We supply technology lessons in the region's lower secondary schools. Each pupil builds a small battery drill press from a kit and then uses it on later projects; we buy the kits by open tender.

1. Volume: 5,000 kits a year. Price ceiling: 15 euros a kit, without cells.
2. Work: 2 mm holes in wood or plastic sheet 1 to 3 mm thick, up to 30 mm in from the sheet's edge. Stock 18 mm thick must pass under the raised bit.
3. Feed: by hand, 23 mm of travel, with 10 N available at the bit for no more than 15 N at the hand. The bit must rise by itself when the hand lets go. At the end of its travel it must have pierced a sheet lying on the table, without drilling into the press.
4. Spindle: 500 rpm without load at 6 V, drawing no more than 2.4 W even when stalled. The press must withstand a stall at 0.025 N m, and a stall or a short must not go on drawing full current.
5. Supply: four AA cells (IEC LR6, 14.5 x 50.5 mm), which schools stock. They must be changed by hand, without tools.
6. Bits: standard 2 mm twist drills to DIN 338, 49 mm long, replaceable by the school.
7. Size: the finished press, with the bit raised, must fit a tray space 185 mm long, 125 mm wide and 155 mm high.
8. Mass: no more than 160 g without cells, since class sets are carried between rooms.
9. Assembly: by pupils aged 11 to 14 with small screwdrivers and hex keys. The frame must go together without glue. Soldering the leads is part of the lesson.
10. Environment: dry classrooms and cupboards, 10 to 30 °C.

The designer's answer:

**What 10 N at a 2 mm bit asks for**

The loads are small, but the machine must be light and cheap. The main case is 10 N upwards at the bit, well ahead of whatever holds the head. The second is a stalled spindle at 0.025 N m. The third is a pupil who keeps pressing at the end of the travel.

The simplest head would swing on a pivot. With the pivot 55 mm behind the bit, 23 mm of travel tilts the bit 12 degrees each way and shifts its tip at least 1.2 mm. That makes oval holes and snaps 2 mm drills, so the head slides on two vertical 2 mm rods, 15 mm apart and 39 mm behind the spindle.

**A frame that costs no tooling**

A moulded frame would look tidy, but a tool at, say, 20,000 euros puts 4 euros on each kit in the first year, out of 15. I cut the frame from flat sheet by laser instead. The frame holds about 90 cm³ of sheet. In acrylic that is some 108 g, in plywood about 54 g, and the extra 54 g would break the 160 g limit. So it is 3 mm plywood, left bare because the rooms are dry.

Tabs replace glue. Each tab is 0.2 mm longer than its slot, and two L-shaped slits free a 2.2 mm finger at each end, so each finger gives only 0.1 mm. Plywood varies in thickness, so each batch is measured and the slots are cut to suit.

The table is 150 x 105 mm with its top at 20 mm, on four skirts. The rods end 5 mm below it, clear of the bench. The column is a box of two sides, a web and a cap, 42 mm wide and 105 mm high. With 10 N up at the bit, 68 mm ahead of the column's heel, its foot sees 680 N mm. Two screws 15 mm ahead of the heel then hold 45 N between them, counting the thrust alone; the hand's own downward push relieves them. Tabs alone are a doubtful grip for that, hence the screws.

**Spindle and height**

Without a gearbox, a motor this size would give about 0.025 / 31.6 = 0.0008 N m stalled. I estimate 0.006 N m for a 2 mm hole. An N20 gearmotor at 31.6:1 gives 500 rpm and 0.025 N m stalled, at 6 V and 0.4 A. A common 25 mm gearmotor, 50 mm or more tall, would stand on the arm at 101.5 mm and pass 155 mm once its leads are on. The N20's tags stop at 128 mm.

The chuck is a bought brass collet chuck for the 3 mm D shaft. One set screw bearing directly on a 2 mm bit would push it off centre.

**The feed**

The motor stands on a plywood arm carried by two acetal sleeves. Their 5 mm spigots sit in holes drilled at the rods' pitch, so the sleeves cannot fight the rods. Two 19 mm nylon spacers hang a small plate below the arm, and a feed arm on the lever presses on that plate.

The plate sits 10.5 mm ahead of the rods on purpose. Pushed at the rods, the sleeves would carry the full 10 N x 39 mm = 390 N mm, which over 15.5 mm of sleeve and at a friction of 0.2 costs 10 N. Pushing ahead of the rods cuts that to 5.8 N at full depth, where the feed arm touches the plate 8.4 mm ahead of them. The plate then needs 10 + 3.6 (springs) + 5.8, about 19 N. At a 27 mm feed arm that is 0.52 N m, and a finger pushing square to the handle, 44 mm from the axis, presses with 12 N.

The lever is one 2 mm wire with a single bend. Where it leaves the column, bending and twist combine to about 740 MPa, and to somewhat more at the flat ground just inside for the hub. Annealed stainless yields at less than half of that; spring-hard wire takes well over 1,000 MPa. The handle splays outwards, which keeps the fingers about 50 mm to the side of the bit. Splayed at 45 degrees it would make the press about 130 mm wide, so I stop at 20.

The handle rests 26 degrees above level and ends 27 below. Set 35 degrees lower on the hub it would end 62 below, and a finger pressing straight down at full depth would need about 23 N. As it is, 23 N x cos 62° / cos 27° = 12 N, or about 13 N once the wire has sprung.

So high a handle never reaches the table, and a pupil pressing on with 30 N would bend the wire (740 MPa x 30 / 12 = 1,850 MPa). A plywood post, 35 mm high, therefore stands under the handle just behind the grip. There the wire springs about 0.36 mm per newton. At 12 N it still clears the post by 1.2 mm; at about 15 N it lands, with 740 MPa x 15 / 12 = 925 MPa in the wire; the flat takes more, to be worked out against the wire's yield. From there on the post takes the push, and at 30 N I estimate 820 MPa. The sloping handle also pushes the post backwards, so its foot runs 30 mm to the rear.

A plywood arm cannot grip the wire: at 1 mm radius, 0.52 N m is 520 N at the surface. A turned brass hub takes two set screws on a ground flat, and two M2 screws hold the arm.

A cross rod through the column stops the feed arm at both ends. Its heel keeps the return springs preloaded; its lug sets the depth. The raised tip is 21.8 mm above the table, so 23 mm takes it 1.2 mm into a 7 mm hole. The springs lift with 1.5 N at the top and 3.6 N at the bottom, against a head of about 26 g, or 0.26 N.

**Cells, leads and a stalled drill**

A holder with the cells in two pairs, end to end along the press, would be over 100 mm long and end beyond 200 mm. A flat four-abreast box fits behind the column and ends at 165 mm. Its lid is taped to the table. The case slides off by hand towards the lever's side, which slackens the leads.

The leads climb inside the column to a cable tie on the cap. From there to the tags is 61 mm in a straight line at full depth, so I leave 68 mm of red and 74 mm of black. A resettable fuse trips at 0.24 A; a stall behind it draws 0.32 A. It is soldered straight on to the plus contact, inside the battery box, because up in the column it would leave the red lead below it unprotected. It is 4 mm thick and 12 mm long, and lies in the 8.5 mm wide space between the cells' bulkhead and the end wall.

**Putting it together**

Skirts first, then the table and the handle's post. The lever and feed arm are built on the near column side while the column is open, so the set screws meet the flat in full view. The web, far side and cross rod follow, and the column is pressed in and screwed from below. The head comes complete with its rods, enters 9 mm high from the front and drops into the table. The cap must therefore come after it. The lower plate goes in last of the feed's pieces, because it has to pass under the feed arm's nose. The fuse is soldered into the open battery case; then come the battery box, the other soldering and the tie. Apart from the solder, the tape pad and the cable tie, these joints can be undone for repair.

**Check against the brief**

- 2 mm holes in 1 to 3 mm sheet: to be tested, as the drilling torque is an estimate.
- Reach 30 mm: met, 36 mm to the retainers at the rods' feet, or 33 mm for a sheet wide enough to meet the handle's post. Stock 18 mm: met, 21.8 mm.
- Travel 23 mm and piercing depth: met with the bit as drawn: its tip ends 1.2 mm down, and its point is 0.6 mm long. Pushed up against the motor's shaft it ends 0.7 mm higher, too short, so the kit needs a setting gauge.
- 10 N for 15 N at the hand: met by estimate, with about 12 N pushing square to the handle and 13 N pressing straight down at full depth. To be tested, with the spring return and the push at which the handle meets its post.
- 500 rpm and 2.4 W: met with 6 V at the motor's tags (6 V x 0.4 A). Tired cells will run slower.
- Stall: met for strength, as 0.025 N m puts about 25 N on the chuck's M3 screw, which bears hundreds. The fuse should trip with fresh cells; how fast is to be tested. Below about 4.6 V (0.24 A x 19 ohms) it may not, so this need stays open.
- Short: met at the motor's tags and along the leads, as the fuse sits straight on the plus contact and a short draws about 1.6 A.
- Cells by hand and standard bits: met by layout (15.2 mm bays, 2 mm collet); the latch's feel is to be tested.
- Size: met without the guard, about 165 x 110 x 140 mm over handle and leads; to be checked again with it.
- Mass: to be weighed with the guard on. I specify 142 g, my sum of the pieces with the handle's post; the guard comes on top.
- Frame without glue: met. Pupils' assembly: to be tested with a class. Dry rooms: met. 10 to 30 °C: open, as a warm fuse holds under 0.12 A.
- 15 euros: not costed; to be done before release, with the moulds for sleeves, spacers and grip. Laser-cut plywood, the one-bend lever and the bought motor, chuck and battery box serve it.

Some weak spots stay open. The fuse holds 0.12 A, exactly the motor's current at 0.006 N m, so a dull bit or a warm room may trip it; a cut-off that holds more and trips lower must replace it. Drilling thrust runs up the output shaft into a gear hub and plate, with no thrust bearing; the motor's maker must confirm 10 N there, or one must be added. Play of 0.05 mm in the sleeves lets the tip wander about 0.2 mm each way, and the 2 mm rods bend under thrust and add to that; how much is to be worked out, and may call for thicker rods. The post's height rests on my estimate of the wire's spring: 1.2 mm too high, and it would catch the handle before 12 N, so the spring must be measured before release. The handle closes on the post at the end of the stroke, so fingers must stay on the grip; that gap needs a shield, not drawn yet. The bit has no guard; pupils need goggles. A clear guard on the column must enclose chuck and bit right down to the sheet, and lift for 18 mm stock and for changing the bit; it takes some of the 18 g left.

To be done next, as the model that follows doesn't have it yet: work out how the guard is carried on the column, how it lifts and what holds it up, then draw it and weigh it. It holds up the release.

design.py (build123d, millimetres) builds the pieces and their assembly, and ends with product, the parts list, where each made piece names the folder of its shop programs. Its other words: bodies: what moves as one, the first standing still; joins: how the copies of a body hold; joints: a tree, each at 0 in the pose drawn; holds_by: the pair that keeps a setting, or hand, or load; stops: copies that meet at the end of a range; couples: gears, screws, belts and cables; followers: pushed along until they touch; springs: their two ends; cables: drawn only; order: each copy with the way it comes from, and how far; show: about six seconds of the product at work; comes_out: pulls right out; in_place: wound, tied or threaded where it sits; yearly: how many are made in a year; spec: the ratings, loads, sizes and flows of such a product; drives: what moves each axis; tools: tool points with their payload. Part 1 of 2:

FILE: design.py
"""Miniature plywood drill press kit: N20 gearmotor, collet chuck, lever feed, four AA cells."""
from math import acos, asin, atan2, cos, degrees, hypot, radians, sin, tan

from build123d import *


# Plywood and its spring tabs
PLY = 3  # sanded laser ply; each batch is measured, and the slots are cut to its thickness
TAB_S, TAB_M, TAB_L = 8, 10, 12
TAB_GRIP = 0.2  # a tab is so much longer than its slot
TAB_LEAD = 0.3
FINGER = 2.2  # width of the spring finger at each end of a tab
SLIT, SLIT_ROOT, SLIT_FOOT = 0.2, 2, 2.5

# Base
TABLE_L, TABLE_W, TABLE_TOP, TABLE_R = 150, 105, 20, 3
SKIRT_H = TABLE_TOP - PLY
SKIRT_Y = 48  # middle of the long skirts
END_X = 4.5  # middle of the end skirts, from the table's ends
SKIRT_TAB_X = 17
FOOT, ARCH_H, ARCH_R = 10.5, 4.5, 4
SPINDLE_X, TABLE_HOLE = 33, 7

# Column
COLUMN_X, COLUMN_D, COLUMN_W, COLUMN_H = 71, 25, 42, 105
COLUMN_TOP = TABLE_TOP + COLUMN_H
SIDE_Y = (COLUMN_W - PLY) / 2
TOE_L, TOE_H, TOE_R = 5, 10, 1.5
FOOT_MID, FOOT_TAB_PITCH = (COLUMN_D + TOE_L) / 2, 16
NOTCH_W, NOTCH_H = 1.3, 5.5
FOOT_SCREW, FOOT_SCREW_L, FOOT_SCREW_HOLE = 2, 8, 2.2  # from below, it bites into the notch's flanks without parting the plies
WEB_X = 7  # middle of the web, behind the column's front
WEB_TAB_PITCH = 69
WINDOW_W, WINDOW_H, WINDOW_R = 22, 85, 2.5
CAP_W, CAP_R, LOBE_R, LOBE_BLEND = 48, 3, 3.5, 1
TIE_X, TIE_PITCH, TIE_SLOT_L, TIE_SLOT_W = 89.5, 8, 4, 2.2
TIE_W, TIE_T, TIE_HEAD = 2, 0.8, (3.6, 4, 3)

# Rods and what sits on them
ROD_D, ROD_L, ROD_X, ROD_Y, ROD_FOOT, ROD_CHAMFER = 2, 120, 72, 7.5, 12, 0.4
ROD_HOLE, PIVOT_HOLE = 2.1, 2.2
CROSS_X, CROSS_Z, CROSS_L = 82.5, 60, 50
RETAINER_D, RETAINER_H, RETAINER_R = 5.5, 2.2, 0.9
RETAINER_BORE = 1.9  # grips the plain rod
COLLAR_D, COLLAR_H, COLLAR_BORE, COLLAR_SCREW, COLLAR_Z = 6, 4, 2.05, 2.5, 40
COLLAR_PITCH, TAP_PAST, DRILL_PAST = 0.45, 0.4, 1.1
EDGE = 0.3  # lead-ins and broken edges
DRAFT = 0.6
LEAN = tan(radians(DRAFT))

# Carriage
ARM_TOP, ARM_W, ARM_FRONT, ARM_R = 101.5, 25, 24.5, 2
ARM_UNDER = ARM_TOP - PLY
TAIL_W, TAIL_FROM, TAIL_END = 21, 76, 79.5  # the tail runs in the web's window
RELIEF_W, RELIEF_D = 5, 1.5  # clears the feed arm at full depth
SLEEVE_D, SLEEVE_UP, SLEEVE_STEM, SLEEVE_DOWN, SLEEVE_BORE = 5, 6, 4.5, 9.5, 2.05
SLEEVE_CORE = 1.6
FLANGE_L, FLANGE_W, FLANGE_T, EAR_PITCH = 14, 5.4, 3.5, 10
SPACER_X, SPACER_D, SPACER_L = 61.5, 6.8, 19
PLATE_W, PLATE_L, PLATE_R = 7, 22, 3
PLATE_TOP = ARM_UNDER - SPACER_L
SCREW_D, SCREW_L, SCREW_HOLE, PILOT = 1.7, 10, 1.9, 1.3
SPRING_D, SPRING_WIRE, SPRING_COILS, SPRING_FREE = 3.6, 0.3, 44, 62  # the pair lifts with 1.5 N at the top
SPRING_FOOT, SPRING_TOP = COLLAR_Z + COLLAR_H, ARM_UNDER - SLEEVE_DOWN
STROKE = 23  # takes the bit's whole point into the table's hole

# Feed lever
PIVOT_X, PIVOT_Z = 88, 73
LEVER_FAR, LEVER_NEAR, LEVER_LEG, LEVER_BEND, LEVER_R = 27, 34.5, 53, 70, 4
LEVER_DROOP = -26  # the handle rests above level, and ends 27 degrees below it
CATCH_X, CATCH_Y, CATCH_L, CATCH_H = 66, -44, 30, 35  # the post; the sprung handle lands on it at about 15 N
CATCH_NOSE, CATCH_HEEL, CATCH_R = 7, 8, 1.5
LEVER_PLAY = 0.2  # between a wall and each collar, or the hub
GRIP_W, GRIP_L, GRIP_FROM, GRIP_ROLL = 5.2, 20, 37, -40
GRIP_BORE, GRIP_GUIDE, GRIP_GUIDE_L, GRIP_LAND = 1.9, 2.05, 10, 6
FEED_L, FEED_W, FEED_HUB_R = 27, 10, 8
HEEL_L, HEEL_W, LUG_W, LUG_SEAT = 15, 6, 4, 0.5  # they meet the cross rod at rest and at full depth
HUB_D, HUB_FLANGE, HUB_BOSS, HUB_SPIGOT, HUB_SPIGOT_L, HUB_SEAT = 14, 3, 7.5, 3.9, 2.5, 4
HUB_L = COLUMN_W / 2 - PLY - LEVER_PLAY - PLY / 2  # from the feed arm to the near wall
HUB_PCD, HUB_BOLT, HUB_BOLT_HOLE, HUB_BOLT_L = 10, 2, 2.2, 6
HUB_SCREWS = (HUB_L - 3, HUB_L - 8)  # close to the handle, so that little of the wire twists
HUB_FLAT, HUB_FLAT_L = 0.7, 9  # from the wire's axis to the flat for the hub's set screws
HUB_FLAT_Y = -PLY / 2 - sum(HUB_SCREWS) / 2
HUB_TAP_PAST, HUB_DRILL_PAST = 0.8, 1.6  # beyond the hub's axis
SET_SCREW, SET_SCREW_PITCH, SET_SCREW_L = 3, 0.5, 3
CORNER = (PIVOT_X - SPACER_X - PLATE_W / 2, PLATE_TOP - PIVOT_Z)  # the lower plate's rear edge, from the pivot
FEED_UP = degrees(atan2(CORNER[1], CORNER[0]) + asin(FEED_W / 2 / hypot(*CORNER)))
FEED_DOWN = degrees(asin((STROKE - CORNER[1] - FEED_W / 2) / FEED_L))
LEVER_SWING = FEED_UP + FEED_DOWN
CROSS = (PIVOT_X - CROSS_X, PIVOT_Z - CROSS_Z)
CROSS_R, CROSS_ANGLE = hypot(*CROSS), degrees(atan2(CROSS[1], CROSS[0]))
HEEL_ANGLE = FEED_UP + CROSS_ANGLE + degrees(asin((HEEL_W + ROD_D) / 2 / CROSS_R))

# N20 gearmotor: z = 0 is its front face, the shaft points down
MOTOR_T, MOTOR_W, GEARBOX_H, CAN_L, CAN_WALL, END_CAP_T = 10, 12, 9, 13.8, 0.4, 1.2
CAN_TOP = GEARBOX_H + CAN_L
SHAFT_D, SHAFT_FLAT, SHAFT_L, BOSS_D, BOSS_H, BOSS_HOLE = 3, 2.5, 10, 4, 0.8, 4.2
MOTOR_PITCH, MOTOR_SCREW, MOTOR_SCREW_HOLE = 9, 1.6, 1.8  # the N20's mounting face
GEAR_PLATES = ((0, 1), (4.8, 5.5), (8.1, GEARBOX_H))
POST_D, POST_AT = 2.4, (3.6, 4.6)
MODULE, GEAR_CENTRES, GEAR_PIN, ROTOR_SHAFT = 0.2, 3.2, 0.8, 1
STAGES = ((10, 22), (9, 23), (9, 23), (10, 22))  # pinion and wheel, from the motor on: 31.6 to 1
UPPER_PIN_ANGLE, LOWER_PIN_ANGLE = -62, 135
STACK_Z, STACK_L, COMMUTATOR_D = 15, 6, 1.6
TAG_Y, TAG_TOP = 4, 26
SPINDLE_TURN = -105  # where the shaft's flat and the set screw point

# Collet chuck: z = 0 is the top of its body
CHUCK_TOP, CHUCK_D, CHUCK_HEAD, CHUCK_L = 96.5, 8, 7.5, 19.5
CHUCK_SCREW_Z, CHUCK_SEAT = 3, 6  # the seat takes the N20's 3 mm D shaft
NECK_D, NECK_FROM, NECK_TURNS = 5.1, 8.7, 3
THREAD_D, THREAD_PITCH, THREAD_CORE = 6, 0.75, 5.2  # ISO fine thread M6 x 0.75, right-handed, so that drilling tightens the nut
COLLET_BORE, CONE_MOUTH, CONE_ANGLE = 3.6, 4.2, 15
NUT_FROM, NUT_L, NUT_NOSE_L, NUT_NOSE_D, NUT_HOLE, NUT_CHAMFER = 11, 14.5, 3.5, 4.6, 2.6, 0.7
NUT_THREAD, NUT_BORE, POINT_ANGLE = 10, 12.2, 118
CONE_L = (CONE_MOUTH - COLLET_BORE) / 2 / tan(radians(CONE_ANGLE))
POINT_SLOPE = 1 / tan(radians(POINT_ANGLE / 2))
KNURL_RIBS, KNURL_DEPTH = 24, 0.2
COLLET_L, COLLET_SHANK, COLLET_HEAD, COLLET_SLIT, COLLET_SLIT_L = 12, 3.5, 4.6, 0.4, 10
COLLET_GRIP, COLLET_RELIEF, COLLET_RELIEF_L = 2.05, 2.3, 6.5  # the free bore takes a 2 mm h8 shank with play
BIT_D, BIT_L, BIT_FLUTE, BIT_LEAD, BIT_TIP = 2, 49, 22, 12, 41.8  # DIN 338

# Battery box for four IEC LR6 cells, which the kit does not include; it lies lid down
BOX_W, BOX_L, BOX_H, BOX_WALL, BOX_R, LID_H = 64, 68, 18.5, 1.5, 3, 7
RAIL_T, RAIL_DROP, RAIL_BEAD, RAIL_H, RAIL_PLAY = 0.8, 3, 0.6, 1, 0.1
LATCH_PITCH, LATCH_W, LATCH_H = 33, 6, 3
TONGUE_W, TONGUE_L, TONGUE_T, PIP, SILL_H = 5.4, 8, 0.8, 0.4, 0.6
BOX_X, BOX_Y = 133.2, -1
TAPE_W, TAPE_L, TAPE_T, TAPE_X = 30, 40, 2, 128
BOX_Z = TABLE_TOP + TAPE_T
BAY, BAY_Z, BULKHEAD_Y, RIB_T = 15.2, 9.5, 23, 0.6
BAYS = [BAY * (k - 1.5) for k in range(4)]
CONTACT_T, CONTACT_W, CONTACT_DROP, CONTACT_TAG, TAG_RISE = 0.4, 14.4, 5.5, 2.2, -4
CONTACT_NEAR, CONTACT_RISE, CONTACT_PEG = BOX_WALL - BOX_L / 2, 7, 1.6
CONTACT_BARB, BARB_X, BARB_Z = 1.4, 5.6, 0.5
SWITCH_X, SWITCH_Y, SWITCH_TRAVEL, KNOB = 17.5, 28.3, 3, 3.4
SWITCH_EARS, SWITCH_PLATE, SWITCH_H, SWITCH_PIN = 15, 0.5, 5, 2.5
LEAD_D, LEAD_Z, BLACK_EXIT, RED_EXIT = 1.4, 9, -28, -25
FUSE_D, FUSE_L, FUSE_X, FUSE_Y, FUSE_Z = 4, 12, -18.5, 26.8, 5.5  # in the box; both its leads leave the end next to the plus contact

BASED = (Align.CENTER, Align.CENTER, Align.MIN)
HUNG = (Align.CENTER, Align.CENTER, Align.MAX)
BOTH = (-1, 1)


def polar(radius, angle):
    return radius * cos(radians(angle)), radius * sin(radians(angle))


# ---------------------------------------------------------------- plywood

def tab(width):
    """A tab that stands on y = 0, with a lead-in at both corners."""
    with BuildSketch() as sketch:
        Rectangle(width + TAB_GRIP, PLY, align=(Align.CENTER, Align.MIN))
        chamfer(sketch.vertices().group_by(Axis.Y)[-1], TAB_LEAD)
    return sketch.sketch


def slits(width):
    """Two L-shaped cuts that make spring fingers of a tab's ends."""
    with BuildSketch() as sketch:
        with Locations((width / 2 - FINGER - SLIT / 2, -SLIT_ROOT - SLIT / 2)):
            Rectangle(SLIT, SLIT_ROOT + PLY + SLIT, align=Align.MIN)
            Rectangle(SLIT_FOOT, SLIT, align=Align.MIN)
        mirror(about=Plane.YZ)
    return sketch.sketch


def make_table():
    with BuildPart() as table:
        with BuildSketch():
            with Locations((TABLE_L / 2, 0)):
                RectangleRounded(TABLE_L, TABLE_W, TABLE_R)
                with GridLocations(TABLE_L - 2 * SKIRT_TAB_X, 2 * SKIRT_Y, 2, 2):
                    Rectangle(TAB_M, PLY, mode=Mode.SUBTRACT)
                with GridLocations(TABLE_L - 2 * END_X, 0, 2, 1):
                    Rectangle(PLY, TAB_L, mode=Mode.SUBTRACT)
            with Locations((COLUMN_X + FOOT_MID, 0)):
                with GridLocations(FOOT_TAB_PITCH, 2 * SIDE_Y, 2, 2):
                    Rectangle(TAB_S, PLY, mode=Mode.SUBTRACT)
                with GridLocations(0, 2 * SIDE_Y, 1, 2):
                    Circle(FOOT_SCREW_HOLE / 2, mode=Mode.SUBTRACT)
            with Locations((CATCH_X + CATCH_L / 2, CATCH_Y)):
                with GridLocations(FOOT_TAB_PITCH, 0, 2, 1):
                    Rectangle(TAB_S, PLY, mode=Mode.SUBTRACT)
            with Locations((COLUMN_X + WEB_X, 0)):
                Rectangle(PLY, TAB_M, mode=Mode.SUBTRACT)
            with Locations((ROD_X, -ROD_Y), (ROD_X, ROD_Y)):
                Circle(ROD_HOLE / 2, mode=Mode.SUBTRACT)
            with Locations((SPINDLE_X, 0)):
                Circle(TABLE_HOLE / 2, mode=Mode.SUBTRACT)
        extrude(amount=PLY)
    return table.part


def make_long_skirt():
    tabs = [(s * (TABLE_L / 2 - SKIRT_TAB_X), SKIRT_H) for s in BOTH]
    with BuildPart() as skirt:
        with BuildSketch():
            Rectangle(TABLE_L, SKIRT_H, align=(Align.CENTER, Align.MIN))
            RectangleRounded(TABLE_L - 2 * FOOT, 2 * ARCH_H, ARCH_R, mode=Mode.SUBTRACT)
            with Locations(*[(s * (TABLE_L / 2 - END_X), SKIRT_H / 2) for s in BOTH]):
                Rectangle(PLY, TAB_S, mode=Mode.SUBTRACT)
            with Locations(*tabs):
                add(tab(TAB_M))
                add(slits(TAB_M), mode=Mode.SUBTRACT)
        extrude(amount=PLY)
    return skirt.part


def make_end_skirt():
    length = 2 * SKIRT_Y - PLY
    with BuildPart() as skirt:
        with BuildSketch():
            Rectangle(length, SKIRT_H, align=(Align.CENTER, Align.MIN))
            RectangleRounded(length - 2 * FOOT, 2 * ARCH_H, ARCH_R, mode=Mode.SUBTRACT)
            with Locations((0, SKIRT_H)):
                add(tab(TAB_L))
                add(slits(TAB_L), mode=Mode.SUBTRACT)
            with Locations(*[Location((s * length / 2, SKIRT_H / 2), -90 * s) for s in BOTH]):
                add(tab(TAB_S))
                add(slits(TAB_S), mode=Mode.SUBTRACT)
        extrude(amount=PLY)
    return skirt.part


def make_column_side():
    with BuildPart() as side:
        with BuildSketch() as outline:
            Rectangle(COLUMN_D, COLUMN_H, align=Align.MIN)
            Rectangle(COLUMN_D + TOE_L, TOE_H, align=Align.MIN)
            fillet(outline.vertices().group_by(Axis.X)[-1].sort_by(Axis.Y)[-1], TOE_R)
            with Locations((COLUMN_D / 2, COLUMN_H)):
                add(tab(TAB_M))
                add(slits(TAB_M), mode=Mode.SUBTRACT)
            with Locations(*[Location((FOOT_MID + s * FOOT_TAB_PITCH / 2, 0), 180) for s in BOTH]):
                add(tab(TAB_S))
                add(slits(TAB_S), mode=Mode.SUBTRACT)
            with Locations((FOOT_MID, 0)):
                Rectangle(NOTCH_W, 2 * NOTCH_H, mode=Mode.SUBTRACT)
            with Locations(*[(WEB_X, (COLUMN_H + s * WEB_TAB_PITCH) / 2) for s in BOTH]):
                Rectangle(PLY, TAB_L, mode=Mode.SUBTRACT)
            with Locations((PIVOT_X - COLUMN_X, PIVOT_Z - TABLE_TOP)):
                Circle(PIVOT_HOLE / 2, mode=Mode.SUBTRACT)
            with Locations((CROSS_X - COLUMN_X, CROSS_Z - TABLE_TOP)):
                Circle(ROD_HOLE / 2, mode=Mode.SUBTRACT)
        extrude(amount=PLY)
    return side.part


def make_column_web():
    width = COLUMN_W - 2 * PLY
    with BuildPart() as web:
        with BuildSketch():
            Rectangle(width, COLUMN_H)
            RectangleRounded(WINDOW_W, WINDOW_H, WINDOW_R, mode=Mode.SUBTRACT)
            with Locations(*[Location((s * width / 2, t * WEB_TAB_PITCH / 2), -90 * s) for s in BOTH for t in BOTH], Location((0, COLUMN_H / 2))):
                add(tab(TAB_L))
                add(slits(TAB_L), mode=Mode.SUBTRACT)
            with Locations(Location((0, -COLUMN_H / 2), 180)):
                add(tab(TAB_M))
                add(slits(TAB_M), mode=Mode.SUBTRACT)
        extrude(amount=PLY)
    return web.part


def make_cap():
    rods = [(ROD_X - COLUMN_X, s * ROD_Y) for s in BOTH]
    with BuildPart() as cap:
        with BuildSketch() as outline:
            with Locations((COLUMN_D / 2, 0)):
                RectangleRounded(COLUMN_D, CAP_W, CAP_R)
                with GridLocations(0, 2 * SIDE_Y, 1, 2):
                    Rectangle(TAB_M, PLY, mode=Mode.SUBTRACT)
            with Locations(*rods):
                Circle(LOBE_R)
                Circle(ROD_HOLE / 2, mode=Mode.SUBTRACT)
            fillet(outline.vertices().filter_by_position(Axis.X, -EDGE, EDGE).sort_by(Axis.Y)[1:-1], LOBE_BLEND)
            with Locations((WEB_X, 0)):
                Rectangle(PLY, TAB_L, mode=Mode.SUBTRACT)
            with Locations(*[(TIE_X - COLUMN_X, s * TIE_PITCH / 2) for s in BOTH]):
                Rectangle(TIE_SLOT_L, TIE_SLOT_W, mode=Mode.SUBTRACT)
        extrude(amount=PLY)
    return cap.part


def make_motor_arm():
    """Its origin is on the spindle. The sleeves' spigots fit their holes without play, which sets them at the pitch of the rods."""
    with BuildPart() as arm:
        with BuildSketch() as outline:
            with Locations((ARM_FRONT - SPINDLE_X, 0)):
                Rectangle(TAIL_FROM - ARM_FRONT, ARM_W, align=(Align.MIN, Align.CENTER))
                Rectangle(TAIL_END - ARM_FRONT, TAIL_W, align=(Align.MIN, Align.CENTER))
            ends = outline.vertices().group_by(Axis.X)
            fillet(ends[0] + ends[-1], ARM_R)
            Circle(BOSS_HOLE / 2, mode=Mode.SUBTRACT)
            with Locations((TAIL_END - SPINDLE_X, 0)):
                RectangleRounded(2 * RELIEF_D, RELIEF_W, 1, mode=Mode.SUBTRACT)
            with GridLocations(0, MOTOR_PITCH, 1, 2):
                Circle(MOTOR_SCREW_HOLE / 2, mode=Mode.SUBTRACT)
            with Locations(*[(ROD_X - SPINDLE_X, s * ROD_Y) for s in BOTH]):
                Circle(SLEEVE_D / 2, mode=Mode.SUBTRACT)
                with Locations((SPACER_X - ROD_X, 0), (-EAR_PITCH / 2, 0), (EAR_PITCH / 2, 0)):
                    Circle(SCREW_HOLE / 2, mode=Mode.SUBTRACT)
        extrude(amount=PLY)
    return arm.part


def make_lower_plate():
    with BuildPart() as plate:
        with BuildSketch():
            RectangleRounded(PLATE_W, PLATE_L, PLATE_R)
            with GridLocations(0, 2 * ROD_Y, 1, 2):
                Circle(SCREW_HOLE / 2, mode=Mode.SUBTRACT)
        extrude(amount=PLY)
    return plate.part


def make_handle_post():
    """Its nose catches the handle past full depth; its foot runs back, the way the sloping handle pushes it."""
    with BuildPart() as post:
        with BuildSketch() as outline:
            Polygon((0, 0), (CATCH_L, 0), (CATCH_L, CATCH_HEEL), (CATCH_NOSE, CATCH_H), (0, CATCH_H), align=None)
            fillet(outline.vertices().group_by(Axis.Y)[-1], CATCH_R)
            with Locations(*[Location(((CATCH_L + s * FOOT_TAB_PITCH) / 2, 0), 180) for s in BOTH]):
                add(tab(TAB_S))
                add(slits(TAB_S), mode=Mode.SUBTRACT)
        extrude(amount=PLY)
    return post.part


def make_feed_arm():
    """Its nose presses the lower plate; the cross rod stops its heel at rest, and beds in its lug at full depth."""
    rod_angle = 180 + CROSS_ANGLE - FEED_DOWN
    lug_end = polar(CROSS_R, rod_angle - degrees(((ROD_D + LUG_W) / 2 - LUG_SEAT) / CROSS_R))
    with BuildPart() as arm:
        with BuildSketch():
            Circle(FEED_HUB_R)
            SlotCenterPoint((-FEED_L / 2, 0), (0, 0), FEED_W)
            SlotCenterPoint(polar(HEEL_L / 2, 180 + HEEL_ANGLE), (0, 0), HEEL_W)
            SlotCenterPoint((-CROSS_R, -FEED_W / 4), lug_end, LUG_W)
            with Locations(polar(CROSS_R, rod_angle)):
                Circle(ROD_D / 2, mode=Mode.SUBTRACT)
            Circle(HUB_SEAT / 2, mode=Mode.SUBTRACT)
            with PolarLocations(HUB_PCD / 2, 2, start_angle=90 + FEED_UP + LEVER_DROOP):
                Circle(HUB_BOLT_HOLE / 2, mode=Mode.SUBTRACT)
        extrude(amount=PLY)
    return arm.part


# ---------------------------------------------------------------- wire

def make_rod(length):
    with BuildPart() as rod:
        Cylinder(ROD_D / 2, length, align=BASED)
        chamfer(rod.edges().filter_by(GeomType.CIRCLE), ROD_CHAMFER)
    return rod.part


def make_guide_rod():
    return make_rod(ROD_L)


def make_cross_rod():
    return make_rod(CROSS_L)


HANDLE = Location((0, -LEVER_NEAR, 0), (0, 0, 270 - LEVER_BEND))  # x runs along the handle, from the bend


def make_lever():
    """The shaft lies along y; the handle splays out towards -x. Pressed on past the depth stop, it lands on its post before the wire yields."""
    reach, splay = polar(LEVER_LEG, 90 - LEVER_BEND)
    with BuildPart() as lever:
        with BuildLine():
            FilletPolyline((0, LEVER_FAR), (0, -LEVER_NEAR), (-reach, -LEVER_NEAR - splay), radius=LEVER_R)
        with BuildSketch(Plane.XZ.offset(-LEVER_FAR)):
            Circle(ROD_D / 2)
        sweep()
        chamfer([e for f in lever.faces().filter_by(GeomType.PLANE) for e in f.edges()], ROD_CHAMFER)
        with Locations((HUB_FLAT, HUB_FLAT_Y, 0)):
            Box(ROD_D, HUB_FLAT_L, ROD_D, align=(Align.MIN, Align.CENTER, Align.CENTER), mode=Mode.SUBTRACT)
    return lever.part


def make_return_spring():
    with BuildPart() as spring:
        with BuildSketch():
            Circle(SPRING_D / 2)
            Circle(SPRING_D / 2 - SPRING_WIRE, mode=Mode.SUBTRACT)
        extrude(amount=SPRING_TOP - SPRING_FOOT)
    return spring.part


# ---------------------------------------------------------------- moulded plastic

def make_guide_sleeve(cored=False):
    """z = 0 is the face of the flange that bears under the motor arm. The bore is cored small, with draft, and then drilled."""
    with BuildPart() as sleeve:
        with BuildSketch(Plane.XY.rotated((180, 0, 0))):
            RectangleRounded(FLANGE_L, FLANGE_W, 1)
        extrude(amount=FLANGE_T, taper=DRAFT)
        Cone(SLEEVE_D / 2, SLEEVE_D / 2 - SLEEVE_UP * LEAN, SLEEVE_UP, align=BASED)
        Cone(SLEEVE_STEM / 2 - SLEEVE_DOWN * LEAN, SLEEVE_STEM / 2, SLEEVE_DOWN, align=HUNG)
        if cored:
            Cone(SLEEVE_CORE / 2, SLEEVE_CORE / 2 + SLEEVE_UP * LEAN, SLEEVE_UP, align=BASED, mode=Mode.SUBTRACT)
            Cone(SLEEVE_CORE / 2 + SLEEVE_DOWN * LEAN, SLEEVE_CORE / 2, SLEEVE_DOWN, align=HUNG, mode=Mode.SUBTRACT)
        else:
            Hole(SLEEVE_BORE / 2)
        with GridLocations(EAR_PITCH, 0, 2, 1):
            Hole(PILOT / 2)
        with Locations((0, 0, SLEEVE_UP), Location((0, 0, -SLEEVE_DOWN), (180, 0, 0))):
            Cone(0, SLEEVE_BORE / 2 + EDGE, SLEEVE_BORE / 2 + EDGE, align=HUNG, mode=Mode.SUBTRACT)
        fillet(sleeve.faces().sort_by(Axis.Z)[-1].outer_wire().edges(), EDGE)
    return sleeve.part


def make_spacer():
    with BuildPart() as spacer:
        Cone(SPACER_D / 2, SPACER_D / 2 - SPACER_L * LEAN, SPACER_L, align=BASED)
        with Locations((0, 0, SPACER_L), Location((0, 0, 0), (180, 0, 0))):  # a drafted pilot hole from each end
            Cone(PILOT / 2 - SPACER_L / 2 * LEAN, PILOT / 2, SPACER_L / 2, align=HUNG, mode=Mode.SUBTRACT)
        chamfer(spacer.edges().filter_by(GeomType.CIRCLE).sort_by(SortBy.RADIUS)[1:3], EDGE)
    return spacer.part


def make_grip():
    """The wire slips through the drafted first half of its bore, and is pushed tight into the straight land beyond."""
    mouth = GRIP_GUIDE / 2 + GRIP_GUIDE_L * LEAN
    with BuildPart() as grip:
        with BuildSketch():
            RectangleRounded(GRIP_W, GRIP_W, 0.5)
        extrude(amount=GRIP_L, taper=DRAFT)
        with BuildSketch(Plane.XZ):
            Polygon((0, 0), (mouth + EDGE, 0), (mouth, EDGE), (GRIP_GUIDE / 2, GRIP_GUIDE_L - EDGE), (GRIP_BORE / 2, GRIP_GUIDE_L),
                    (GRIP_BORE / 2, GRIP_GUIDE_L + GRIP_LAND), (GRIP_GUIDE / 2, GRIP_L), (0, GRIP_L), align=None)
        revolve(axis=Axis.Z, mode=Mode.SUBTRACT)
    return grip.part


# ---------------------------------------------------------------- turned brass

def cross_tapping(thread, pitch, tap_past, drill_past):
    """Half the section of a tapped hole that comes in along x and runs on past the bore."""
    core = (thread - pitch) / 2
    with BuildSketch() as section:
        Polygon((HUB_D, 0), (HUB_D, thread / 2), (-tap_past, thread / 2), (-tap_past, core), (-drill_past, core),
                (-drill_past - core * POINT_SLOPE, 0), align=None)
    return section.sketch


def make_feed_hub():
    """z = 0 is the face that bears on the feed arm. The spigot centres the arm, and the boss ends against the near wall"""
    with BuildPart() as hub:
        Cylinder(HUB_D / 2, HUB_FLANGE, align=BASED)
        Cylinder(HUB_BOSS / 2, HUB_L, align=BASED)
        Cylinder(HUB_SPIGOT / 2, HUB_SPIGOT_L, align=HUNG)
        Hole(COLLAR_BORE / 2)
        rims = hub.edges().filter_by(GeomType.CIRCLE)
        chamfer(rims.group_by(Axis.Z)[0] + rims.group_by(Axis.Z)[-1] + rims.group_by(SortBy.RADIUS)[-1], EDGE)
        with GridLocations(0, HUB_PCD, 1, 2):
            Hole(HUB_BOLT / 2)
        for z in HUB_SCREWS:
            revolve(Pos(0, 0, z) * cross_tapping(SET_SCREW, SET_SCREW_PITCH, HUB_TAP_PAST, HUB_DRILL_PAST), Axis((0, 0, z), (1, 0, 0)), mode=Mode.SUBTRACT)
    return hub.part


# ---------------------------------------------------------------- bought: retainer, collar, chuck

def make_retainer():
    with BuildPart() as ring:
        Cylinder(RETAINER_D / 2, RETAINER_H, align=BASED)
        Hole(RETAINER_BORE / 2)
        mouths, rims = ring.edges().filter_by(GeomType.CIRCLE).group_by(SortBy.RADIUS)
        fillet(rims, RETAINER_R)
        chamfer(mouths, EDGE / 2)
    return ring.part


def make_collar():
    with BuildPart() as collar:
        Cylinder(COLLAR_D / 2, COLLAR_H, align=BASED)
        Hole(COLLAR_BORE / 2)
        chamfer(collar.edges().filter_by(GeomType.CIRCLE), EDGE)
        revolve(Pos(0, 0, COLLAR_H / 2) * cross_tapping(COLLAR_SCREW, COLLAR_PITCH, TAP_PAST, DRILL_PAST),
                Axis((0, 0, COLLAR_H / 2), (1, 0, 0)), mode=Mode.SUBTRACT)
    return collar.part


def knurl():
    """The grooves of a straight knurl on the chuck's diameter."""
    with BuildSketch() as grooves:
        with PolarLocations(CHUCK_D / 2, KNURL_RIBS, start_angle=180 / KNURL_RIBS):
            RegularPolygon(KNURL_DEPTH, 4)
    return grooves.sketch


def make_chuck_body():
    """Bored for the motor's 3 mm D shaft above, and for the collet below."""
    r, lead = CHUCK_D / 2, (THREAD_D - NECK_D) / 2
    turns = [((THREAD_D if k % 2 else NECK_D) / 2, -NECK_FROM - k * THREAD_PITCH / 2) for k in range(2 * NECK_TURNS + 2)]
    with BuildPart() as body:
        with BuildSketch(Plane.XZ):
            Polygon((SHAFT_D / 2 + EDGE, 0), (r - EDGE, 0), (r, -EDGE), (r, -CHUCK_HEAD), *turns,
                    (THREAD_D / 2, lead - CHUCK_L), (NECK_D / 2, -CHUCK_L),
                    (CONE_MOUTH / 2, -CHUCK_L), (COLLET_BORE / 2, CONE_L - CHUCK_L), (COLLET_BORE / 2, -CHUCK_SEAT - EDGE * POINT_SLOPE),
                    (SHAFT_D / 2 + 0.01, -CHUCK_SEAT), (SHAFT_D / 2 + 0.01, -EDGE), align=None)
        revolve(axis=Axis.Z)
        extrude(knurl(), amount=-NECK_FROM, mode=Mode.SUBTRACT)
        with BuildSketch(Plane.YZ):
            with Locations((0, -CHUCK_SCREW_Z)):
                Circle(SET_SCREW / 2)
        extrude(amount=CHUCK_D, mode=Mode.SUBTRACT)
    return body.part


def make_chuck_nut():
    """z = 0 is its open end; the cone at the bottom of its bore pushes the collet home."""
    r = CHUCK_D / 2
    with BuildPart() as nut:
        with BuildSketch(Plane.XZ):
            Polygon((THREAD_D / 2, 0), (r - NUT_CHAMFER, 0), (r, -NUT_CHAMFER), (r, NUT_NOSE_L - NUT_L), (NUT_NOSE_D / 2, -NUT_L),
                    (NUT_HOLE / 2, -NUT_L), (NUT_HOLE / 2, -NUT_BORE - (THREAD_CORE - NUT_HOLE) / 2 * POINT_SLOPE),
                    (THREAD_CORE / 2, -NUT_BORE), (THREAD_CORE / 2, -NUT_THREAD), (THREAD_D / 2, -NUT_THREAD), align=None)
        revolve(axis=Axis.Z)
        extrude(knurl(), amount=-NUT_L, mode=Mode.SUBTRACT)
    return nut.part


COLLET_NOSE = NUT_FROM + NUT_BORE + (THREAD_CORE - NUT_HOLE - 2 * EDGE) / 2 * POINT_SLOPE  # below the chuck's top
COLLET_FRONT = (COLLET_HEAD - NUT_HOLE - 2 * EDGE) / 2 * POINT_SLOPE
COLLET_CONE = [COLLET_NOSE - CHUCK_L + (CONE_MOUTH - d) / 2 / tan(radians(CONE_ANGLE)) for d in (COLLET_HEAD, COLLET_SHANK)]


def make_collet():
    """Four jaws, drawn free, as they take the bit; a sixth of a turn of the nut drives them into the cone and shuts them. z = 0 is its nose."""
    with BuildPart() as collet:
        with BuildSketch(Plane.XZ):
            Polygon((0, 0), (NUT_HOLE / 2 + EDGE, 0), (COLLET_HEAD / 2, COLLET_FRONT), (COLLET_HEAD / 2, COLLET_CONE[0]),
                    (COLLET_SHANK / 2, COLLET_CONE[1]), (COLLET_SHANK / 2, COLLET_L), (0, COLLET_L), align=None)
        revolve(axis=Axis.Z)
        with Locations(Rot(180, 0, 0)):
            CounterSinkHole(COLLET_GRIP / 2, COLLET_GRIP / 2 + EDGE, counter_sink_angle=90)
        with Locations((0, 0, COLLET_L)):
            Hole(COLLET_RELIEF / 2, depth=COLLET_RELIEF_L)
        with PolarLocations(0, 2, angular_range=180):
            Box(2 * COLLET_HEAD, COLLET_SLIT, COLLET_SLIT_L, align=BASED, mode=Mode.SUBTRACT)
    return collet.part


# ---------------------------------------------------------------- bought: bit, screws, tie, fuse, tape

def make_twist_drill():
    """z = 0 is its point."""
    with BuildSketch() as lands:
        Circle(BIT_D / 2)
        with PolarLocations(0.4 * BIT_D, 2):
            Circle(0.3 * BIT_D, mode=Mode.SUBTRACT)
    with BuildPart() as bit:
        add(Solid.extrude_linear_with_rotation(lands.face(), (0, 0, 0), (0, 0, BIT_FLUTE), 360 * BIT_FLUTE / BIT_LEAD))
        with BuildSketch(Plane.XZ):
            Polygon((0, 0.01), (0, -1), (BIT_D, -1), (BIT_D, BIT_D * POINT_SLOPE), align=None)
        revolve(axis=Axis.Z, mode=Mode.SUBTRACT)
        with Locations((0, 0, BIT_FLUTE)):
            Cylinder(BIT_D / 2, BIT_L - BIT_FLUTE, align=BASED)
    return bit.part


def make_pan_screw(d, length, head_d, head_h, tip_d, tip_l):
    with BuildPart() as screw:
        Cylinder(head_d / 2, head_h, align=BASED)
        fillet(screw.edges().sort_by(Axis.Z)[-1], 0.55 * head_h)
        Cylinder(d / 2, length - tip_l, align=HUNG)
        with Locations((0, 0, -length)):
            Cone(tip_d / 2, d / 2, tip_l, align=BASED)
        with Locations((0, 0, head_h)):
            with PolarLocations(0, 2, angular_range=180):
                Box(0.55 * head_d, 0.13 * head_d, 0.6 * head_h, align=HUNG, mode=Mode.SUBTRACT)
    return screw.part


def make_set_screw(d, length, key):
    with BuildPart() as screw:
        Cylinder(d / 2, length, align=HUNG)
        chamfer(screw.edges().sort_by(Axis.Z)[0], 0.12 * d)
        with BuildSketch():
            RegularPolygon(key / 2, 6, major_radius=False)
        extrude(amount=-1.2, mode=Mode.SUBTRACT)
    return screw.part


def make_cable_tie():
    """Closed round the cap's bridge and both leads, its tail cut flush; z = 0 is the cap's top."""
    span = TIE_PITCH - TIE_SLOT_W
    with BuildPart() as tie:
        with BuildSketch(Plane.YZ) as loop:
            with Locations((0, -PLY - TIE_T)):
                Rectangle(span + 2 * TIE_T, PLY + LEAD_D + 2 * TIE_T + 0.2, align=(Align.CENTER, Align.MIN))
            fillet(loop.vertices(), 1.2)
            with Locations((0, -PLY)):
                Rectangle(span, PLY + LEAD_D + 0.2, align=(Align.CENTER, Align.MIN), mode=Mode.SUBTRACT)
        extrude(amount=TIE_W / 2, both=True)
        with BuildSketch(Plane.XY.offset(0.4)):
            with Locations((0, TIE_PITCH / 2)):
                RectangleRounded(*TIE_HEAD[:2], 1)
        extrude(amount=TIE_HEAD[2])
        fillet(tie.edges().group_by(Axis.Z)[-1], 0.5)
    return tie.part


def make_fuse():
    with BuildPart() as fuse:
        Cylinder(FUSE_D / 2, FUSE_L, align=BASED)
        fillet(fuse.edges().filter_by(GeomType.CIRCLE), 0.8)
    return fuse.part


def make_foam_tape():
    with BuildPart() as tape:
        Box(TAPE_W, TAPE_L, TAPE_T, align=BASED)
    return tape.part


# ---------------------------------------------------------------- bought: N20 gearmotor

UPPER_PIN, LOWER_PIN = polar(GEAR_CENTRES, UPPER_PIN_ANGLE), polar(GEAR_CENTRES, LOWER_PIN_ANGLE)


def spur(teeth, toward, gap=False):
    """A 20 degree spur gear with a tooth, or a gap, that points toward its mate."""
    pitch_r = MODULE * teeth / 2
    base_r = pitch_r * cos(radians(20))
    involute = lambda r: degrees(tan(acos(min(base_r / r, 1))) - acos(min(base_r / r, 1)))
    flank = [(r, 76 / teeth + involute(pitch_r) - involute(r)) for r in (pitch_r + k * MODULE for k in (-1.2, 0, 0.9))]
    tooth = [(r, -a) for r, a in flank] + flank[::-1]
    with BuildSketch() as gear:
        Polygon(*[polar(r, toward + a + (k + gap / 2) * 360 / teeth) for k in range(teeth) for r, a in tooth], align=None)
    return gear.sketch


def make_gearbox_frame():
    """Three plates on two posts, with the output bush and two gear pins."""
    with BuildPart() as frame:
        for low, high in GEAR_PLATES:
            with BuildSketch(Plane.XY.offset(low)):
                RectangleRounded(MOTOR_T, MOTOR_W, 0.6)
            extrude(amount=high - low)
        with Locations((0, -1.5, GEAR_PLATES[1][0])):
            Box(MOTOR_T, MOTOR_W, 1, align=(Align.MIN, Align.MAX, Align.MIN), mode=Mode.SUBTRACT)
        with Locations((0, 0, GEARBOX_H)):
            with GridLocations(MOTOR_T, 0, 2, 1):
                Box(1, 3, 1, align=HUNG, mode=Mode.SUBTRACT)  # notches in the motor plate
        with Locations(*[(s * POST_AT[0], s * POST_AT[1]) for s in BOTH]):
            Cylinder(POST_D / 2, GEARBOX_H, align=BASED)
        with Locations(UPPER_PIN):
            Cylinder(GEAR_PIN / 2, GEARBOX_H, align=BASED)
        with Locations(LOWER_PIN):
            Cylinder(GEAR_PIN / 2, GEAR_PLATES[1][1], align=BASED)
        Cylinder(BOSS_D / 2, BOSS_H, align=HUNG)
        Cylinder(SHAFT_D / 2 + 0.02, 2 * GEAR_PLATES[0][1], mode=Mode.SUBTRACT)
        Hole(GEAR_PIN / 2 + 0.02)
        with Locations((0, 0, GEARBOX_H)):
            Hole(BOSS_D / 2, depth=1)
        with GridLocations(0, MOTOR_PITCH, 1, 2):
            Cylinder(MOTOR_SCREW / 2, GEAR_PLATES[0][1], align=BASED, mode=Mode.SUBTRACT)
    return frame.part


def make_output_shaft():
    with BuildPart() as shaft:
        with Locations((0, 0, -SHAFT_L)):
            Cylinder(SHAFT_D / 2, SHAFT_L + 1.1, align=BASED)
            with PolarLocations(SHAFT_FLAT - SHAFT_D / 2, 1, start_angle=SPINDLE_TURN):
                Box(SHAFT_D, SHAFT_D, SHAFT_L - 1, align=(Align.MIN, Align.CENTER, Align.MIN), mode=Mode.SUBTRACT)
        chamfer(shaft.edges().group_by(Axis.Z)[0], 0.2)
        extrude(Plane.XY.offset(1.1) * spur(STAGES[3][1], LOWER_PIN_ANGLE, gap=True), amount=1.2, dir=(0, 0, 1))
        Cylinder(GEAR_PIN / 2, GEAR_PLATES[1][1], align=BASED)
    return shaft.part


def make_compound_gear(stage, wheel_toward, pinion_toward, levels, hub):
    """The wheel of one stage, over the pinion of the next; levels are their three heights, hub the ends of its boss."""
    with BuildPart() as gear:
        extrude(Plane.XY.offset(levels[0]) * spur(STAGES[stage + 1][0], pinion_toward), amount=levels[1] - levels[0], dir=(0, 0, 1))
        extrude(Plane.XY.offset(levels[1]) * spur(STAGES[stage][1], wheel_toward, gap=True), amount=levels[2] - levels[1], dir=(0, 0, 1))
        with Locations((0, 0, hub[0])):
            Cylinder(0.6, hub[1] - hub[0], align=BASED)
        Hole(GEAR_PIN / 2 + 0.02)
    return gear.part


def make_first_gear():
    return make_compound_gear(0, UPPER_PIN_ANGLE + 180, UPPER_PIN_ANGLE + 180, (3.5, 6.9, 7.6), (1.05, 8.05))


def make_second_gear():
    return make_compound_gear(1, UPPER_PIN_ANGLE, LOWER_PIN_ANGLE, (2.45, 3.6, 4.3), (2.35, 4.75))


def make_third_gear():
    return make_compound_gear(2, LOWER_PIN_ANGLE + 180, LOWER_PIN_ANGLE + 180, (1.1, 2.5, 3.4), (1.05, 4.75))


def can_section(inset):
    with BuildSketch() as section:
        Circle(MOTOR_W / 2 - inset)
        Rectangle(MOTOR_T - 2 * inset, MOTOR_W + 1, mode=Mode.INTERSECT)
    return section.sketch


def cap_lugs():
    """Where the end cap keys into the can's rim."""
    with BuildSketch() as lugs:
        with GridLocations(MOTOR_T, 0, 2, 1):
            Rectangle(2, 1.4)
        with GridLocations(2.6, MOTOR_W, 2, 2):
            Rectangle(0.8, 2)
        add(can_section(0), mode=Mode.INTERSECT)
    return lugs.sketch


def make_motor_can():
    """z = 0 is its closed end, with the front bush."""
    with BuildPart() as can:
        extrude(can_section(0), amount=CAN_L)
        fillet(can.edges().group_by(Axis.Z)[0], 0.4)
        extrude(Plane.XY.offset(0.6) * can_section(CAN_WALL), amount=CAN_L, mode=Mode.SUBTRACT)
        extrude(Plane.XY.offset(CAN_L) * cap_lugs(), amount=-1.6, mode=Mode.SUBTRACT)
        Cylinder(BOSS_D / 2, 0.8, align=HUNG)
        Hole(ROTOR_SHAFT / 2 + 0.02)
        with Locations((0, 0, 1.1)):
            with GridLocations(4.4, MOTOR_W, 2, 2):
                Box(1.4, 3, 0.7, mode=Mode.SUBTRACT)  # vents
        with Locations((0, 0, CAN_L)):
            with GridLocations(0, MOTOR_W, 1, 2):
                Box(1.8, 0.5, 0.8, align=HUNG, mode=Mode.SUBTRACT)  # tabs, staked in against the end cap
    return can.part


def make_motor_magnet():
    with BuildPart() as magnet:
        with BuildSketch():
            Circle(MOTOR_W / 2 - CAN_WALL)
            Circle(4, mode=Mode.SUBTRACT)
            Rectangle(7, MOTOR_W, align=(Align.CENTER, Align.MIN), mode=Mode.INTERSECT)
        extrude(amount=8)
    return magnet.part


def make_motor_end_cap():
    """z = 0 is the can's rim."""
    with BuildPart() as cap:
        extrude(can_section(0), amount=END_CAP_T)
        chamfer(cap.edges().group_by(Axis.Z)[-1], 0.2)
        extrude(cap_lugs(), amount=-1.6)
        Cylinder(2.4, END_CAP_T + 1, align=BASED)
        Cylinder(ROTOR_SHAFT / 2 + 0.02, END_CAP_T + 0.4, align=BASED, mode=Mode.SUBTRACT)
        with GridLocations(0, 2 * TAG_Y, 1, 2):
            Box(1.6, 0.3, END_CAP_T, align=BASED, mode=Mode.SUBTRACT)
    return cap.part


def make_motor_brush():
    """A solder tag, and the leaf that bears on the commutator; z = 0 is the can's rim."""
    with BuildPart() as brush:
        with Locations((0, TAG_Y, -1.4)):
            Box(1.6, 0.3, TAG_TOP - CAN_TOP + 1.4, align=BASED)
        with Locations((0, TAG_Y, TAG_TOP - CAN_TOP - 0.8)):
            Sphere(0.9)  # solder
        with Locations((COMMUTATOR_D / 2, TAG_Y + 0.15, -1.4)):
            Box(0.15, TAG_Y + 0.8, 0.9, align=(Align.MIN, Align.MAX, Align.MIN))
    return brush.part


def make_motor_rotor():
    """Shaft, pinion and three-pole stack, in the gearmotor's frame."""
    with BuildPart() as rotor:
        with BuildSketch(Plane.XY.offset(STACK_Z)):
            Circle(3.8)
            Circle(3.2, mode=Mode.SUBTRACT)
            with PolarLocations(3.5, 3, start_angle=60):
                Rectangle(1.5, 1.2, mode=Mode.SUBTRACT)
            with PolarLocations(1.7, 3):
                Rectangle(3.4, 1)
        extrude(amount=STACK_L / 2, both=True)
        extrude(Plane.XY.offset(6.7) * spur(STAGES[0][0], UPPER_PIN_ANGLE), amount=1.4, dir=(0, 0, 1))
        with Locations((0, 0, 6.7)):
            Cylinder(ROTOR_SHAFT / 2, CAN_TOP + END_CAP_T + 0.35 - 6.7, align=BASED)
    return rotor.part


def make_motor_winding():
    """Three coils, each led to the commutator; z = 0 is the middle of the stack."""
    with BuildPart() as winding:
        for turn in (0, 120, 240):
            with BuildSketch(Plane.YZ.rotated((0, 0, turn)).offset(1)):
                RectangleRounded(2.8, STACK_L + 2, 1)
                Rectangle(1, STACK_L, mode=Mode.SUBTRACT)
            extrude(amount=1.8)
        with Locations((0, 0, STACK_L / 2 + 0.8)):
            Cylinder(COMMUTATOR_D / 2, CAN_TOP - STACK_Z - STACK_L / 2 - 0.9, align=BASED)
            with PolarLocations(1.2, 3):
                Box(1.2, 0.4, 0.8, align=BASED)
        Hole(ROTOR_SHAFT / 2)
    return winding.part


# ---------------------------------------------------------------- bought: battery box

def box_shell():
    with BuildPart() as shell:
        Box(BOX_W, BOX_L, BOX_H, align=BASED)
        fillet(shell.edges().filter_by(Axis.Y), BOX_R)
        fillet(shell.faces().filter_by(Axis.Y).edges(), 0.8)
        with BuildSketch(Plane.XZ):
            with Locations((0, BOX_H / 2)):
                RectangleRounded(BOX_W - 2 * BOX_WALL, BOX_H - 2 * BOX_WALL, BOX_R - BOX_WALL)
        extrude(amount=BOX_L / 2 - BOX_WALL, both=True, mode=Mode.SUBTRACT)
    return shell.part


def lid_room():
    """The lid's share of the shell: all below the seam but the near end wall."""
    with BuildPart() as room:
        with Locations((0, CONTACT_NEAR, LID_H)):
            Box(2 * BOX_W, BOX_L, BOX_H, align=(Align.CENTER, Align.MIN, Align.MAX))
    return room.part


def make_battery_case():
    """It slides off its lid toward the lever's side and is turned over to take the cells; that way the leads grow slacker."""
    inner, ceiling, foot = BOX_W / 2 - BOX_WALL, BOX_H - BOX_WALL, LID_H - RAIL_DROP
    with BuildPart() as case:
        add(box_shell())
        add(lid_room(), mode=Mode.SUBTRACT)
        with BuildSketch(Plane.XZ.offset(-CONTACT_NEAR)):  # a rail down each side
            Polygon((inner, LID_H + 2 * RAIL_T), (inner - RAIL_T, LID_H), (inner - RAIL_T, foot), (inner + RAIL_BEAD, foot),
                    (inner + RAIL_BEAD, foot + RAIL_H), (inner - RAIL_PLAY, foot + RAIL_H), (inner - RAIL_PLAY, LID_H), (inner, LID_H), align=None)
            mirror(about=Plane.YZ)
        extrude(amount=BOX_L - 2 * BOX_WALL - RAIL_PLAY, dir=(0, 1, 0))
        with Locations((0, -BOX_L / 2, 0)):  # two windows, each with a sill for a tongue of the lid
            with GridLocations(LATCH_PITCH, 0, 2, 1):
                Box(LATCH_W, 4 * PIP, LATCH_H, align=BASED, mode=Mode.SUBTRACT)
                with Locations((0, 0, SILL_H)):
                    Box(LATCH_W, 2 * BOX_WALL, LATCH_H - SILL_H, align=BASED, mode=Mode.SUBTRACT)
        with Locations((0, BULKHEAD_Y, BOX_R)):
            Box(2 * (inner - RAIL_T / 2), 1, ceiling - BOX_R + 0.5, align=(Align.CENTER, Align.MIN, Align.MIN))
        with Locations((0, CONTACT_NEAR, ceiling)):
            Box(RIB_T, 4, ceiling - BOX_R, align=(Align.CENTER, Align.MIN, Align.MAX))
        with Locations((0, (CONTACT_NEAR + BULKHEAD_Y) / 2, ceiling)):
            with GridLocations(BAY, 0, 3, 1):
                Box(RIB_T, BULKHEAD_Y - CONTACT_NEAR - 2 * CONTACT_T, 6, align=HUNG)
            with GridLocations(0, BULKHEAD_Y - CONTACT_NEAR - 2 * CONTACT_T - RIB_T, 1, 2):
                Box(BOX_W - 2 * BOX_WALL, RIB_T, 2.8, align=HUNG)  # lips that hold the contacts to their walls
        with Locations(*[Location((x, y, BAY_Z), (turn, 0, 0)) for x, y, turn in ((-BAY, CONTACT_NEAR, -90), (BAY, CONTACT_NEAR, -90), (0, BULKHEAD_Y, 90))]):
            Cylinder(CONTACT_PEG / 2, 1, align=BASED)
        with Locations((0, SWITCH_Y + 2, ceiling)):
            Cylinder(1.8, 4, align=HUNG)  # boss of the switch cover
        with Locations((SWITCH_X + SWITCH_TRAVEL / 2, SWITCH_Y, ceiling)):
            Box(KNOB + SWITCH_TRAVEL, KNOB + 0.4, BOX_WALL, align=BASED, mode=Mode.SUBTRACT)
            with GridLocations(SWITCH_EARS, 0, 2, 1):
                Cylinder(1, SWITCH_PLATE, align=HUNG)
                with Locations((0, 0, -SWITCH_PLATE)):
                    Cylinder(1.6, 0.6, align=HUNG)  # staked over the switch's ears
        with BuildSketch(Plane.XZ.offset(-BOX_L / 2)):
            with Locations((BLACK_EXIT, LEAD_Z), (RED_EXIT, LEAD_Z)):
                Circle(LEAD_D / 2 + 0.2)
        extrude(amount=BOX_WALL, mode=Mode.SUBTRACT)
        with Locations(*[(x, BULKHEAD_Y, BAY_Z + TAG_RISE) for x in (BAYS[0], BAYS[3])]):
            Box(2, 3, CONTACT_T, mode=Mode.SUBTRACT)  # for the end contacts' tags
    return case.part


def make_battery_lid():
    """Grooved for the case's rails. The pips of its two tongues click over the case's sills; both their ramps lie at 45 degrees, and 4 N opens it."""
    inner, tip, root, under = BOX_W / 2 - BOX_WALL, -BOX_L / 2, CONTACT_NEAR + TONGUE_L, BOX_WALL - TONGUE_T
    with BuildPart() as lid:
        add(box_shell())
        add(lid_room(), mode=Mode.INTERSECT)
        with Locations((0, 0, LID_H - RAIL_DROP - RAIL_PLAY)):
            Box(2 * (inner + RAIL_BEAD + RAIL_PLAY), BOX_L - 2 * BOX_WALL, RAIL_H + 2 * RAIL_PLAY, align=BASED, mode=Mode.SUBTRACT)
        with Locations((0, CONTACT_NEAR, 0)):
            with GridLocations(LATCH_PITCH, 0, 2, 1):
                Box(LATCH_W + 1, 2 * TONGUE_L, BOX_WALL, align=BASED, mode=Mode.SUBTRACT)
        with BuildSketch(*[Plane.YZ.offset(s * LATCH_PITCH / 2) for s in BOTH]):
            Polygon((root, BOX_WALL), (tip, BOX_WALL), (tip, under), (tip + PIP, under - PIP), (tip + 2 * PIP, under), (root, under), align=None)
        extrude(amount=TONGUE_W / 2, both=True)
    return lid.part


def contact_coil():
    """The conical minus spring, along z."""
    with BuildPart() as coil:
        with BuildLine() as path:
            Helix(1.5, 7, 4, cone_angle=-16)
        with BuildSketch(Plane(path.line @ 0, z_dir=path.line % 0)):
            Circle(0.25)
        sweep(is_frenet=True)
    return coil.part

def make_contact(plus=None, minus=None):
    """A contact plate in the xz plane, with a stud at x = plus and a coil at x = minus; both stand out to +y."""
    cells = [(x, 0) for x in (plus, minus) if x is not None]
    with BuildPart() as plate:
        with BuildSketch(Plane.XZ):
            Rectangle(BAY * (len(cells) - 1) + CONTACT_W, CONTACT_RISE, align=(Align.CENTER, Align.MIN))
            with Locations(*cells):
                Ellipse(CONTACT_W / 2, CONTACT_DROP)
            if len(cells) == 2:
                Rectangle(3, 5)
                Circle(CONTACT_PEG / 2, mode=Mode.SUBTRACT)
                with Locations((0, CONTACT_RISE)):
                    SlotOverall(7, 1.2, rotation=90, mode=Mode.SUBTRACT)  # astride the rib between two bays
                with Locations((0, BARB_Z)):
                    with GridLocations(BAY + 2 * BARB_X, 0, 2, 1):
                        Rectangle(CONTACT_BARB, CONTACT_BARB, mode=Mode.SUBTRACT)  # lanced barbs
            if plus is not None:
                with Locations((plus, CONTACT_RISE)):
                    Rectangle(6, 3, mode=Mode.SUBTRACT)
            if minus is not None:
                with Locations((minus, CONTACT_RISE)):
                    Polygon((-2.6, 0), (-0.8, -2.2), (0.8, -2.2), (2.6, 0), align=None, mode=Mode.SUBTRACT)
                with Locations((minus, 0)):
                    Rectangle(8, 1.6, rotation=35, mode=Mode.SUBTRACT)  # lanced to crimp the coil
                    with Locations((2, -3.5)):
                        Circle(0.5, mode=Mode.SUBTRACT)
        extrude(amount=-CONTACT_T)
        if len(cells) == 1:
            with Locations((0, 0, TAG_RISE)):
                Box(2, CONTACT_TAG, CONTACT_T, align=(Align.CENTER, Align.MAX, Align.CENTER))
        if plus is not None:
            with Locations(Location((plus, 0, 0), (-90, 0, 0))):
                Cone(3.5, 2, 1.6, align=BASED)
                Cone(2.9, 1.7, 1.2, align=BASED, mode=Mode.SUBTRACT)
        if minus is not None:
            with Locations(Location((minus, CONTACT_T + 0.05, 0), (-90, 0, 0))):
                add(contact_coil())
    return plate.part


def make_switch_body():
    """z = 0 is the case's ceiling."""
    with BuildPart() as switch:
        Box(SWITCH_EARS + 4, 5, SWITCH_PLATE, align=HUNG)
        Box(10.5, 5, SWITCH_H, align=HUNG)
        with Locations((0, 0, -SWITCH_H)):
            with GridLocations(SWITCH_TRAVEL, 0, 3, 1):
                Box(0.5, 1.2, SWITCH_PIN, align=HUNG)
        with GridLocations(SWITCH_EARS, 0, 2, 1):
            Hole(1)
        Box(KNOB + SWITCH_TRAVEL, KNOB, SWITCH_H / 2, align=HUNG, mode=Mode.SUBTRACT)
        with Locations((0, 0, -SWITCH_PLATE)):
            Box(KNOB + SWITCH_TRAVEL, KNOB + 1, SWITCH_H / 2 - SWITCH_PLATE, align=HUNG, mode=Mode.SUBTRACT)
    return switch.part


def make_switch_knob():
    with BuildPart() as knob:
        Box(KNOB, KNOB, BOX_WALL + KNOB, align=BASED)
        chamfer(knob.edges().group_by(Axis.Z)[-1], 0.2)
        Box(KNOB, KNOB - 0.1, SWITCH_H / 2, align=HUNG)
        with Locations((0, 0, -SWITCH_PLATE)):
            Box(KNOB, KNOB + 0.9, SWITCH_H / 2 - SWITCH_PLATE, align=HUNG)
    return knob.part


# ---------------------------------------------------------------- places

UPRIGHT, ACROSS, FLIPPED, RADIAL = Rot(90, 0, 0), Rot(90, 90, 0), Rot(180, 0, 0), Rot(0, 90, 0)
PIVOT = Location((PIVOT_X, 0, PIVOT_Z))
LEVER = PIVOT * Rot(0, -LEVER_DROOP, 0)
GRIP = LEVER * HANDLE * Pos(GRIP_FROM, 0, 0) * RADIAL * Rot(0, 0, GRIP_ROLL)
FEED = PIVOT * Rot(0, FEED_UP, 0) * Pos(0, PLY / 2, 0) * UPRIGHT
HUB = LEVER * Pos(0, -PLY / 2, 0) * UPRIGHT
COLLARS = [Location((ROD_X, s * ROD_Y, COLLAR_Z), (0, 0, 180)) for s in BOTH]
COLLARS += [PIVOT * Pos(0, s * (COLUMN_W / 2 + LEVER_PLAY), 0) * Rot(-90 * s, 0, -90 * s) for s in BOTH]
MOTOR = Location((SPINDLE_X, 0, ARM_TOP))
CHUCK = Location((SPINDLE_X, 0, CHUCK_TOP), (0, 0, SPINDLE_TURN))
BOX = Location((BOX_X, BOX_Y, BOX_Z))
NEAR_END, FAR_END = BOX * Pos(0, CONTACT_NEAR, BAY_Z), BOX * Pos(0, BULKHEAD_Y, BAY_Z) * Rot(0, 0, 180)

if __name__ == "__main__":
    long_skirt, end_skirt, column_side = make_long_skirt(), make_end_skirt(), make_column_side()
    guide_rod, spring, sleeve, spacer = make_guide_rod(), make_return_spring(), make_guide_sleeve(), make_spacer()
    retainer, orange_retainer, collar = make_retainer(), make_retainer(), make_collar()
    tapping_screw = make_pan_screw(SCREW_D, SCREW_L, 3.2, 1.4, 0.3, 1.4)
    foot_screw = make_pan_screw(FOOT_SCREW, FOOT_SCREW_L, 3.8, 1.7, 0.4, 1.6)
    motor_screw = make_pan_screw(MOTOR_SCREW, 4, 3.2, 1.3, 1.2, 0.2)
    hub_screw = make_pan_screw(HUB_BOLT, HUB_BOLT_L, 4, 1.6, 1.5, 0.25)
    collar_screw, set_screw = make_set_screw(COLLAR_SCREW, SET_SCREW_L, 1.3), make_set_screw(SET_SCREW, SET_SCREW_L, 1.5)
    magnet, brush = make_motor_magnet(), make_motor_brush()
    bridge = make_contact(plus=BAY / 2, minus=-BAY / 2)
    assembly = Compound(children=[
        Location((0, 0, SKIRT_H)) * make_table(),  # Table-1
        *[Location((TABLE_L / 2, s * SKIRT_Y + PLY / 2, 0)) * UPRIGHT * long_skirt for s in BOTH],  # Long skirt
        *[Location((x - PLY / 2, 0, 0)) * ACROSS * end_skirt for x in (END_X, TABLE_L - END_X)],  # End skirt
        *[Location((COLUMN_X, s * SIDE_Y + PLY / 2, TABLE_TOP)) * UPRIGHT * column_side for s in BOTH],  # Column side
        Location((COLUMN_X + WEB_X - PLY / 2, 0, TABLE_TOP + COLUMN_H / 2)) * ACROSS * make_column_web(),  # Column web-1
        Location((COLUMN_X, 0, COLUMN_TOP)) * make_cap(),  # Cap-1
        Location((CATCH_X, CATCH_Y + PLY / 2, TABLE_TOP)) * UPRIGHT * make_handle_post(),  # Handle post-1
        *[Location((COLUMN_X + FOOT_MID, s * SIDE_Y, SKIRT_H)) * FLIPPED * foot_screw for s in BOTH],  # Column screw
        *[Location((ROD_X, s * ROD_Y, ROD_FOOT)) * guide_rod for s in BOTH],  # Guide rod
        *[Location((ROD_X, s * ROD_Y, z), (turn, 0, 0)) * retainer for z, turn in ((TABLE_TOP, 0), (SKIRT_H, 180)) for s in BOTH],  # Retainer
        Location((CROSS_X, CROSS_L / 2, CROSS_Z)) * UPRIGHT * make_cross_rod(),  # Cross rod-1
        *[Location((CROSS_X, s * COLUMN_W / 2, CROSS_Z), (-90 * s, 0, 0)) * orange_retainer for s in BOTH],  # Orange retainer
        *[place * collar for place in COLLARS],  # Collar
        *[place * Pos(ROD_D / 2 + SET_SCREW_L, 0, COLLAR_H / 2) * RADIAL * collar_screw for place in COLLARS],  # Collar screw
        *[Location((ROD_X, s * ROD_Y, SPRING_FOOT)) * spring for s in BOTH],  # Return spring
        LEVER * make_lever(),  # Lever-1
        GRIP * make_grip(),  # Grip-1
        FEED * make_feed_arm(),  # Feed arm-1
        HUB * make_feed_hub(),  # Feed hub-1
        *[HUB * Pos(0, s * HUB_PCD / 2, -PLY) * FLIPPED * hub_screw for s in BOTH],  # Hub screw
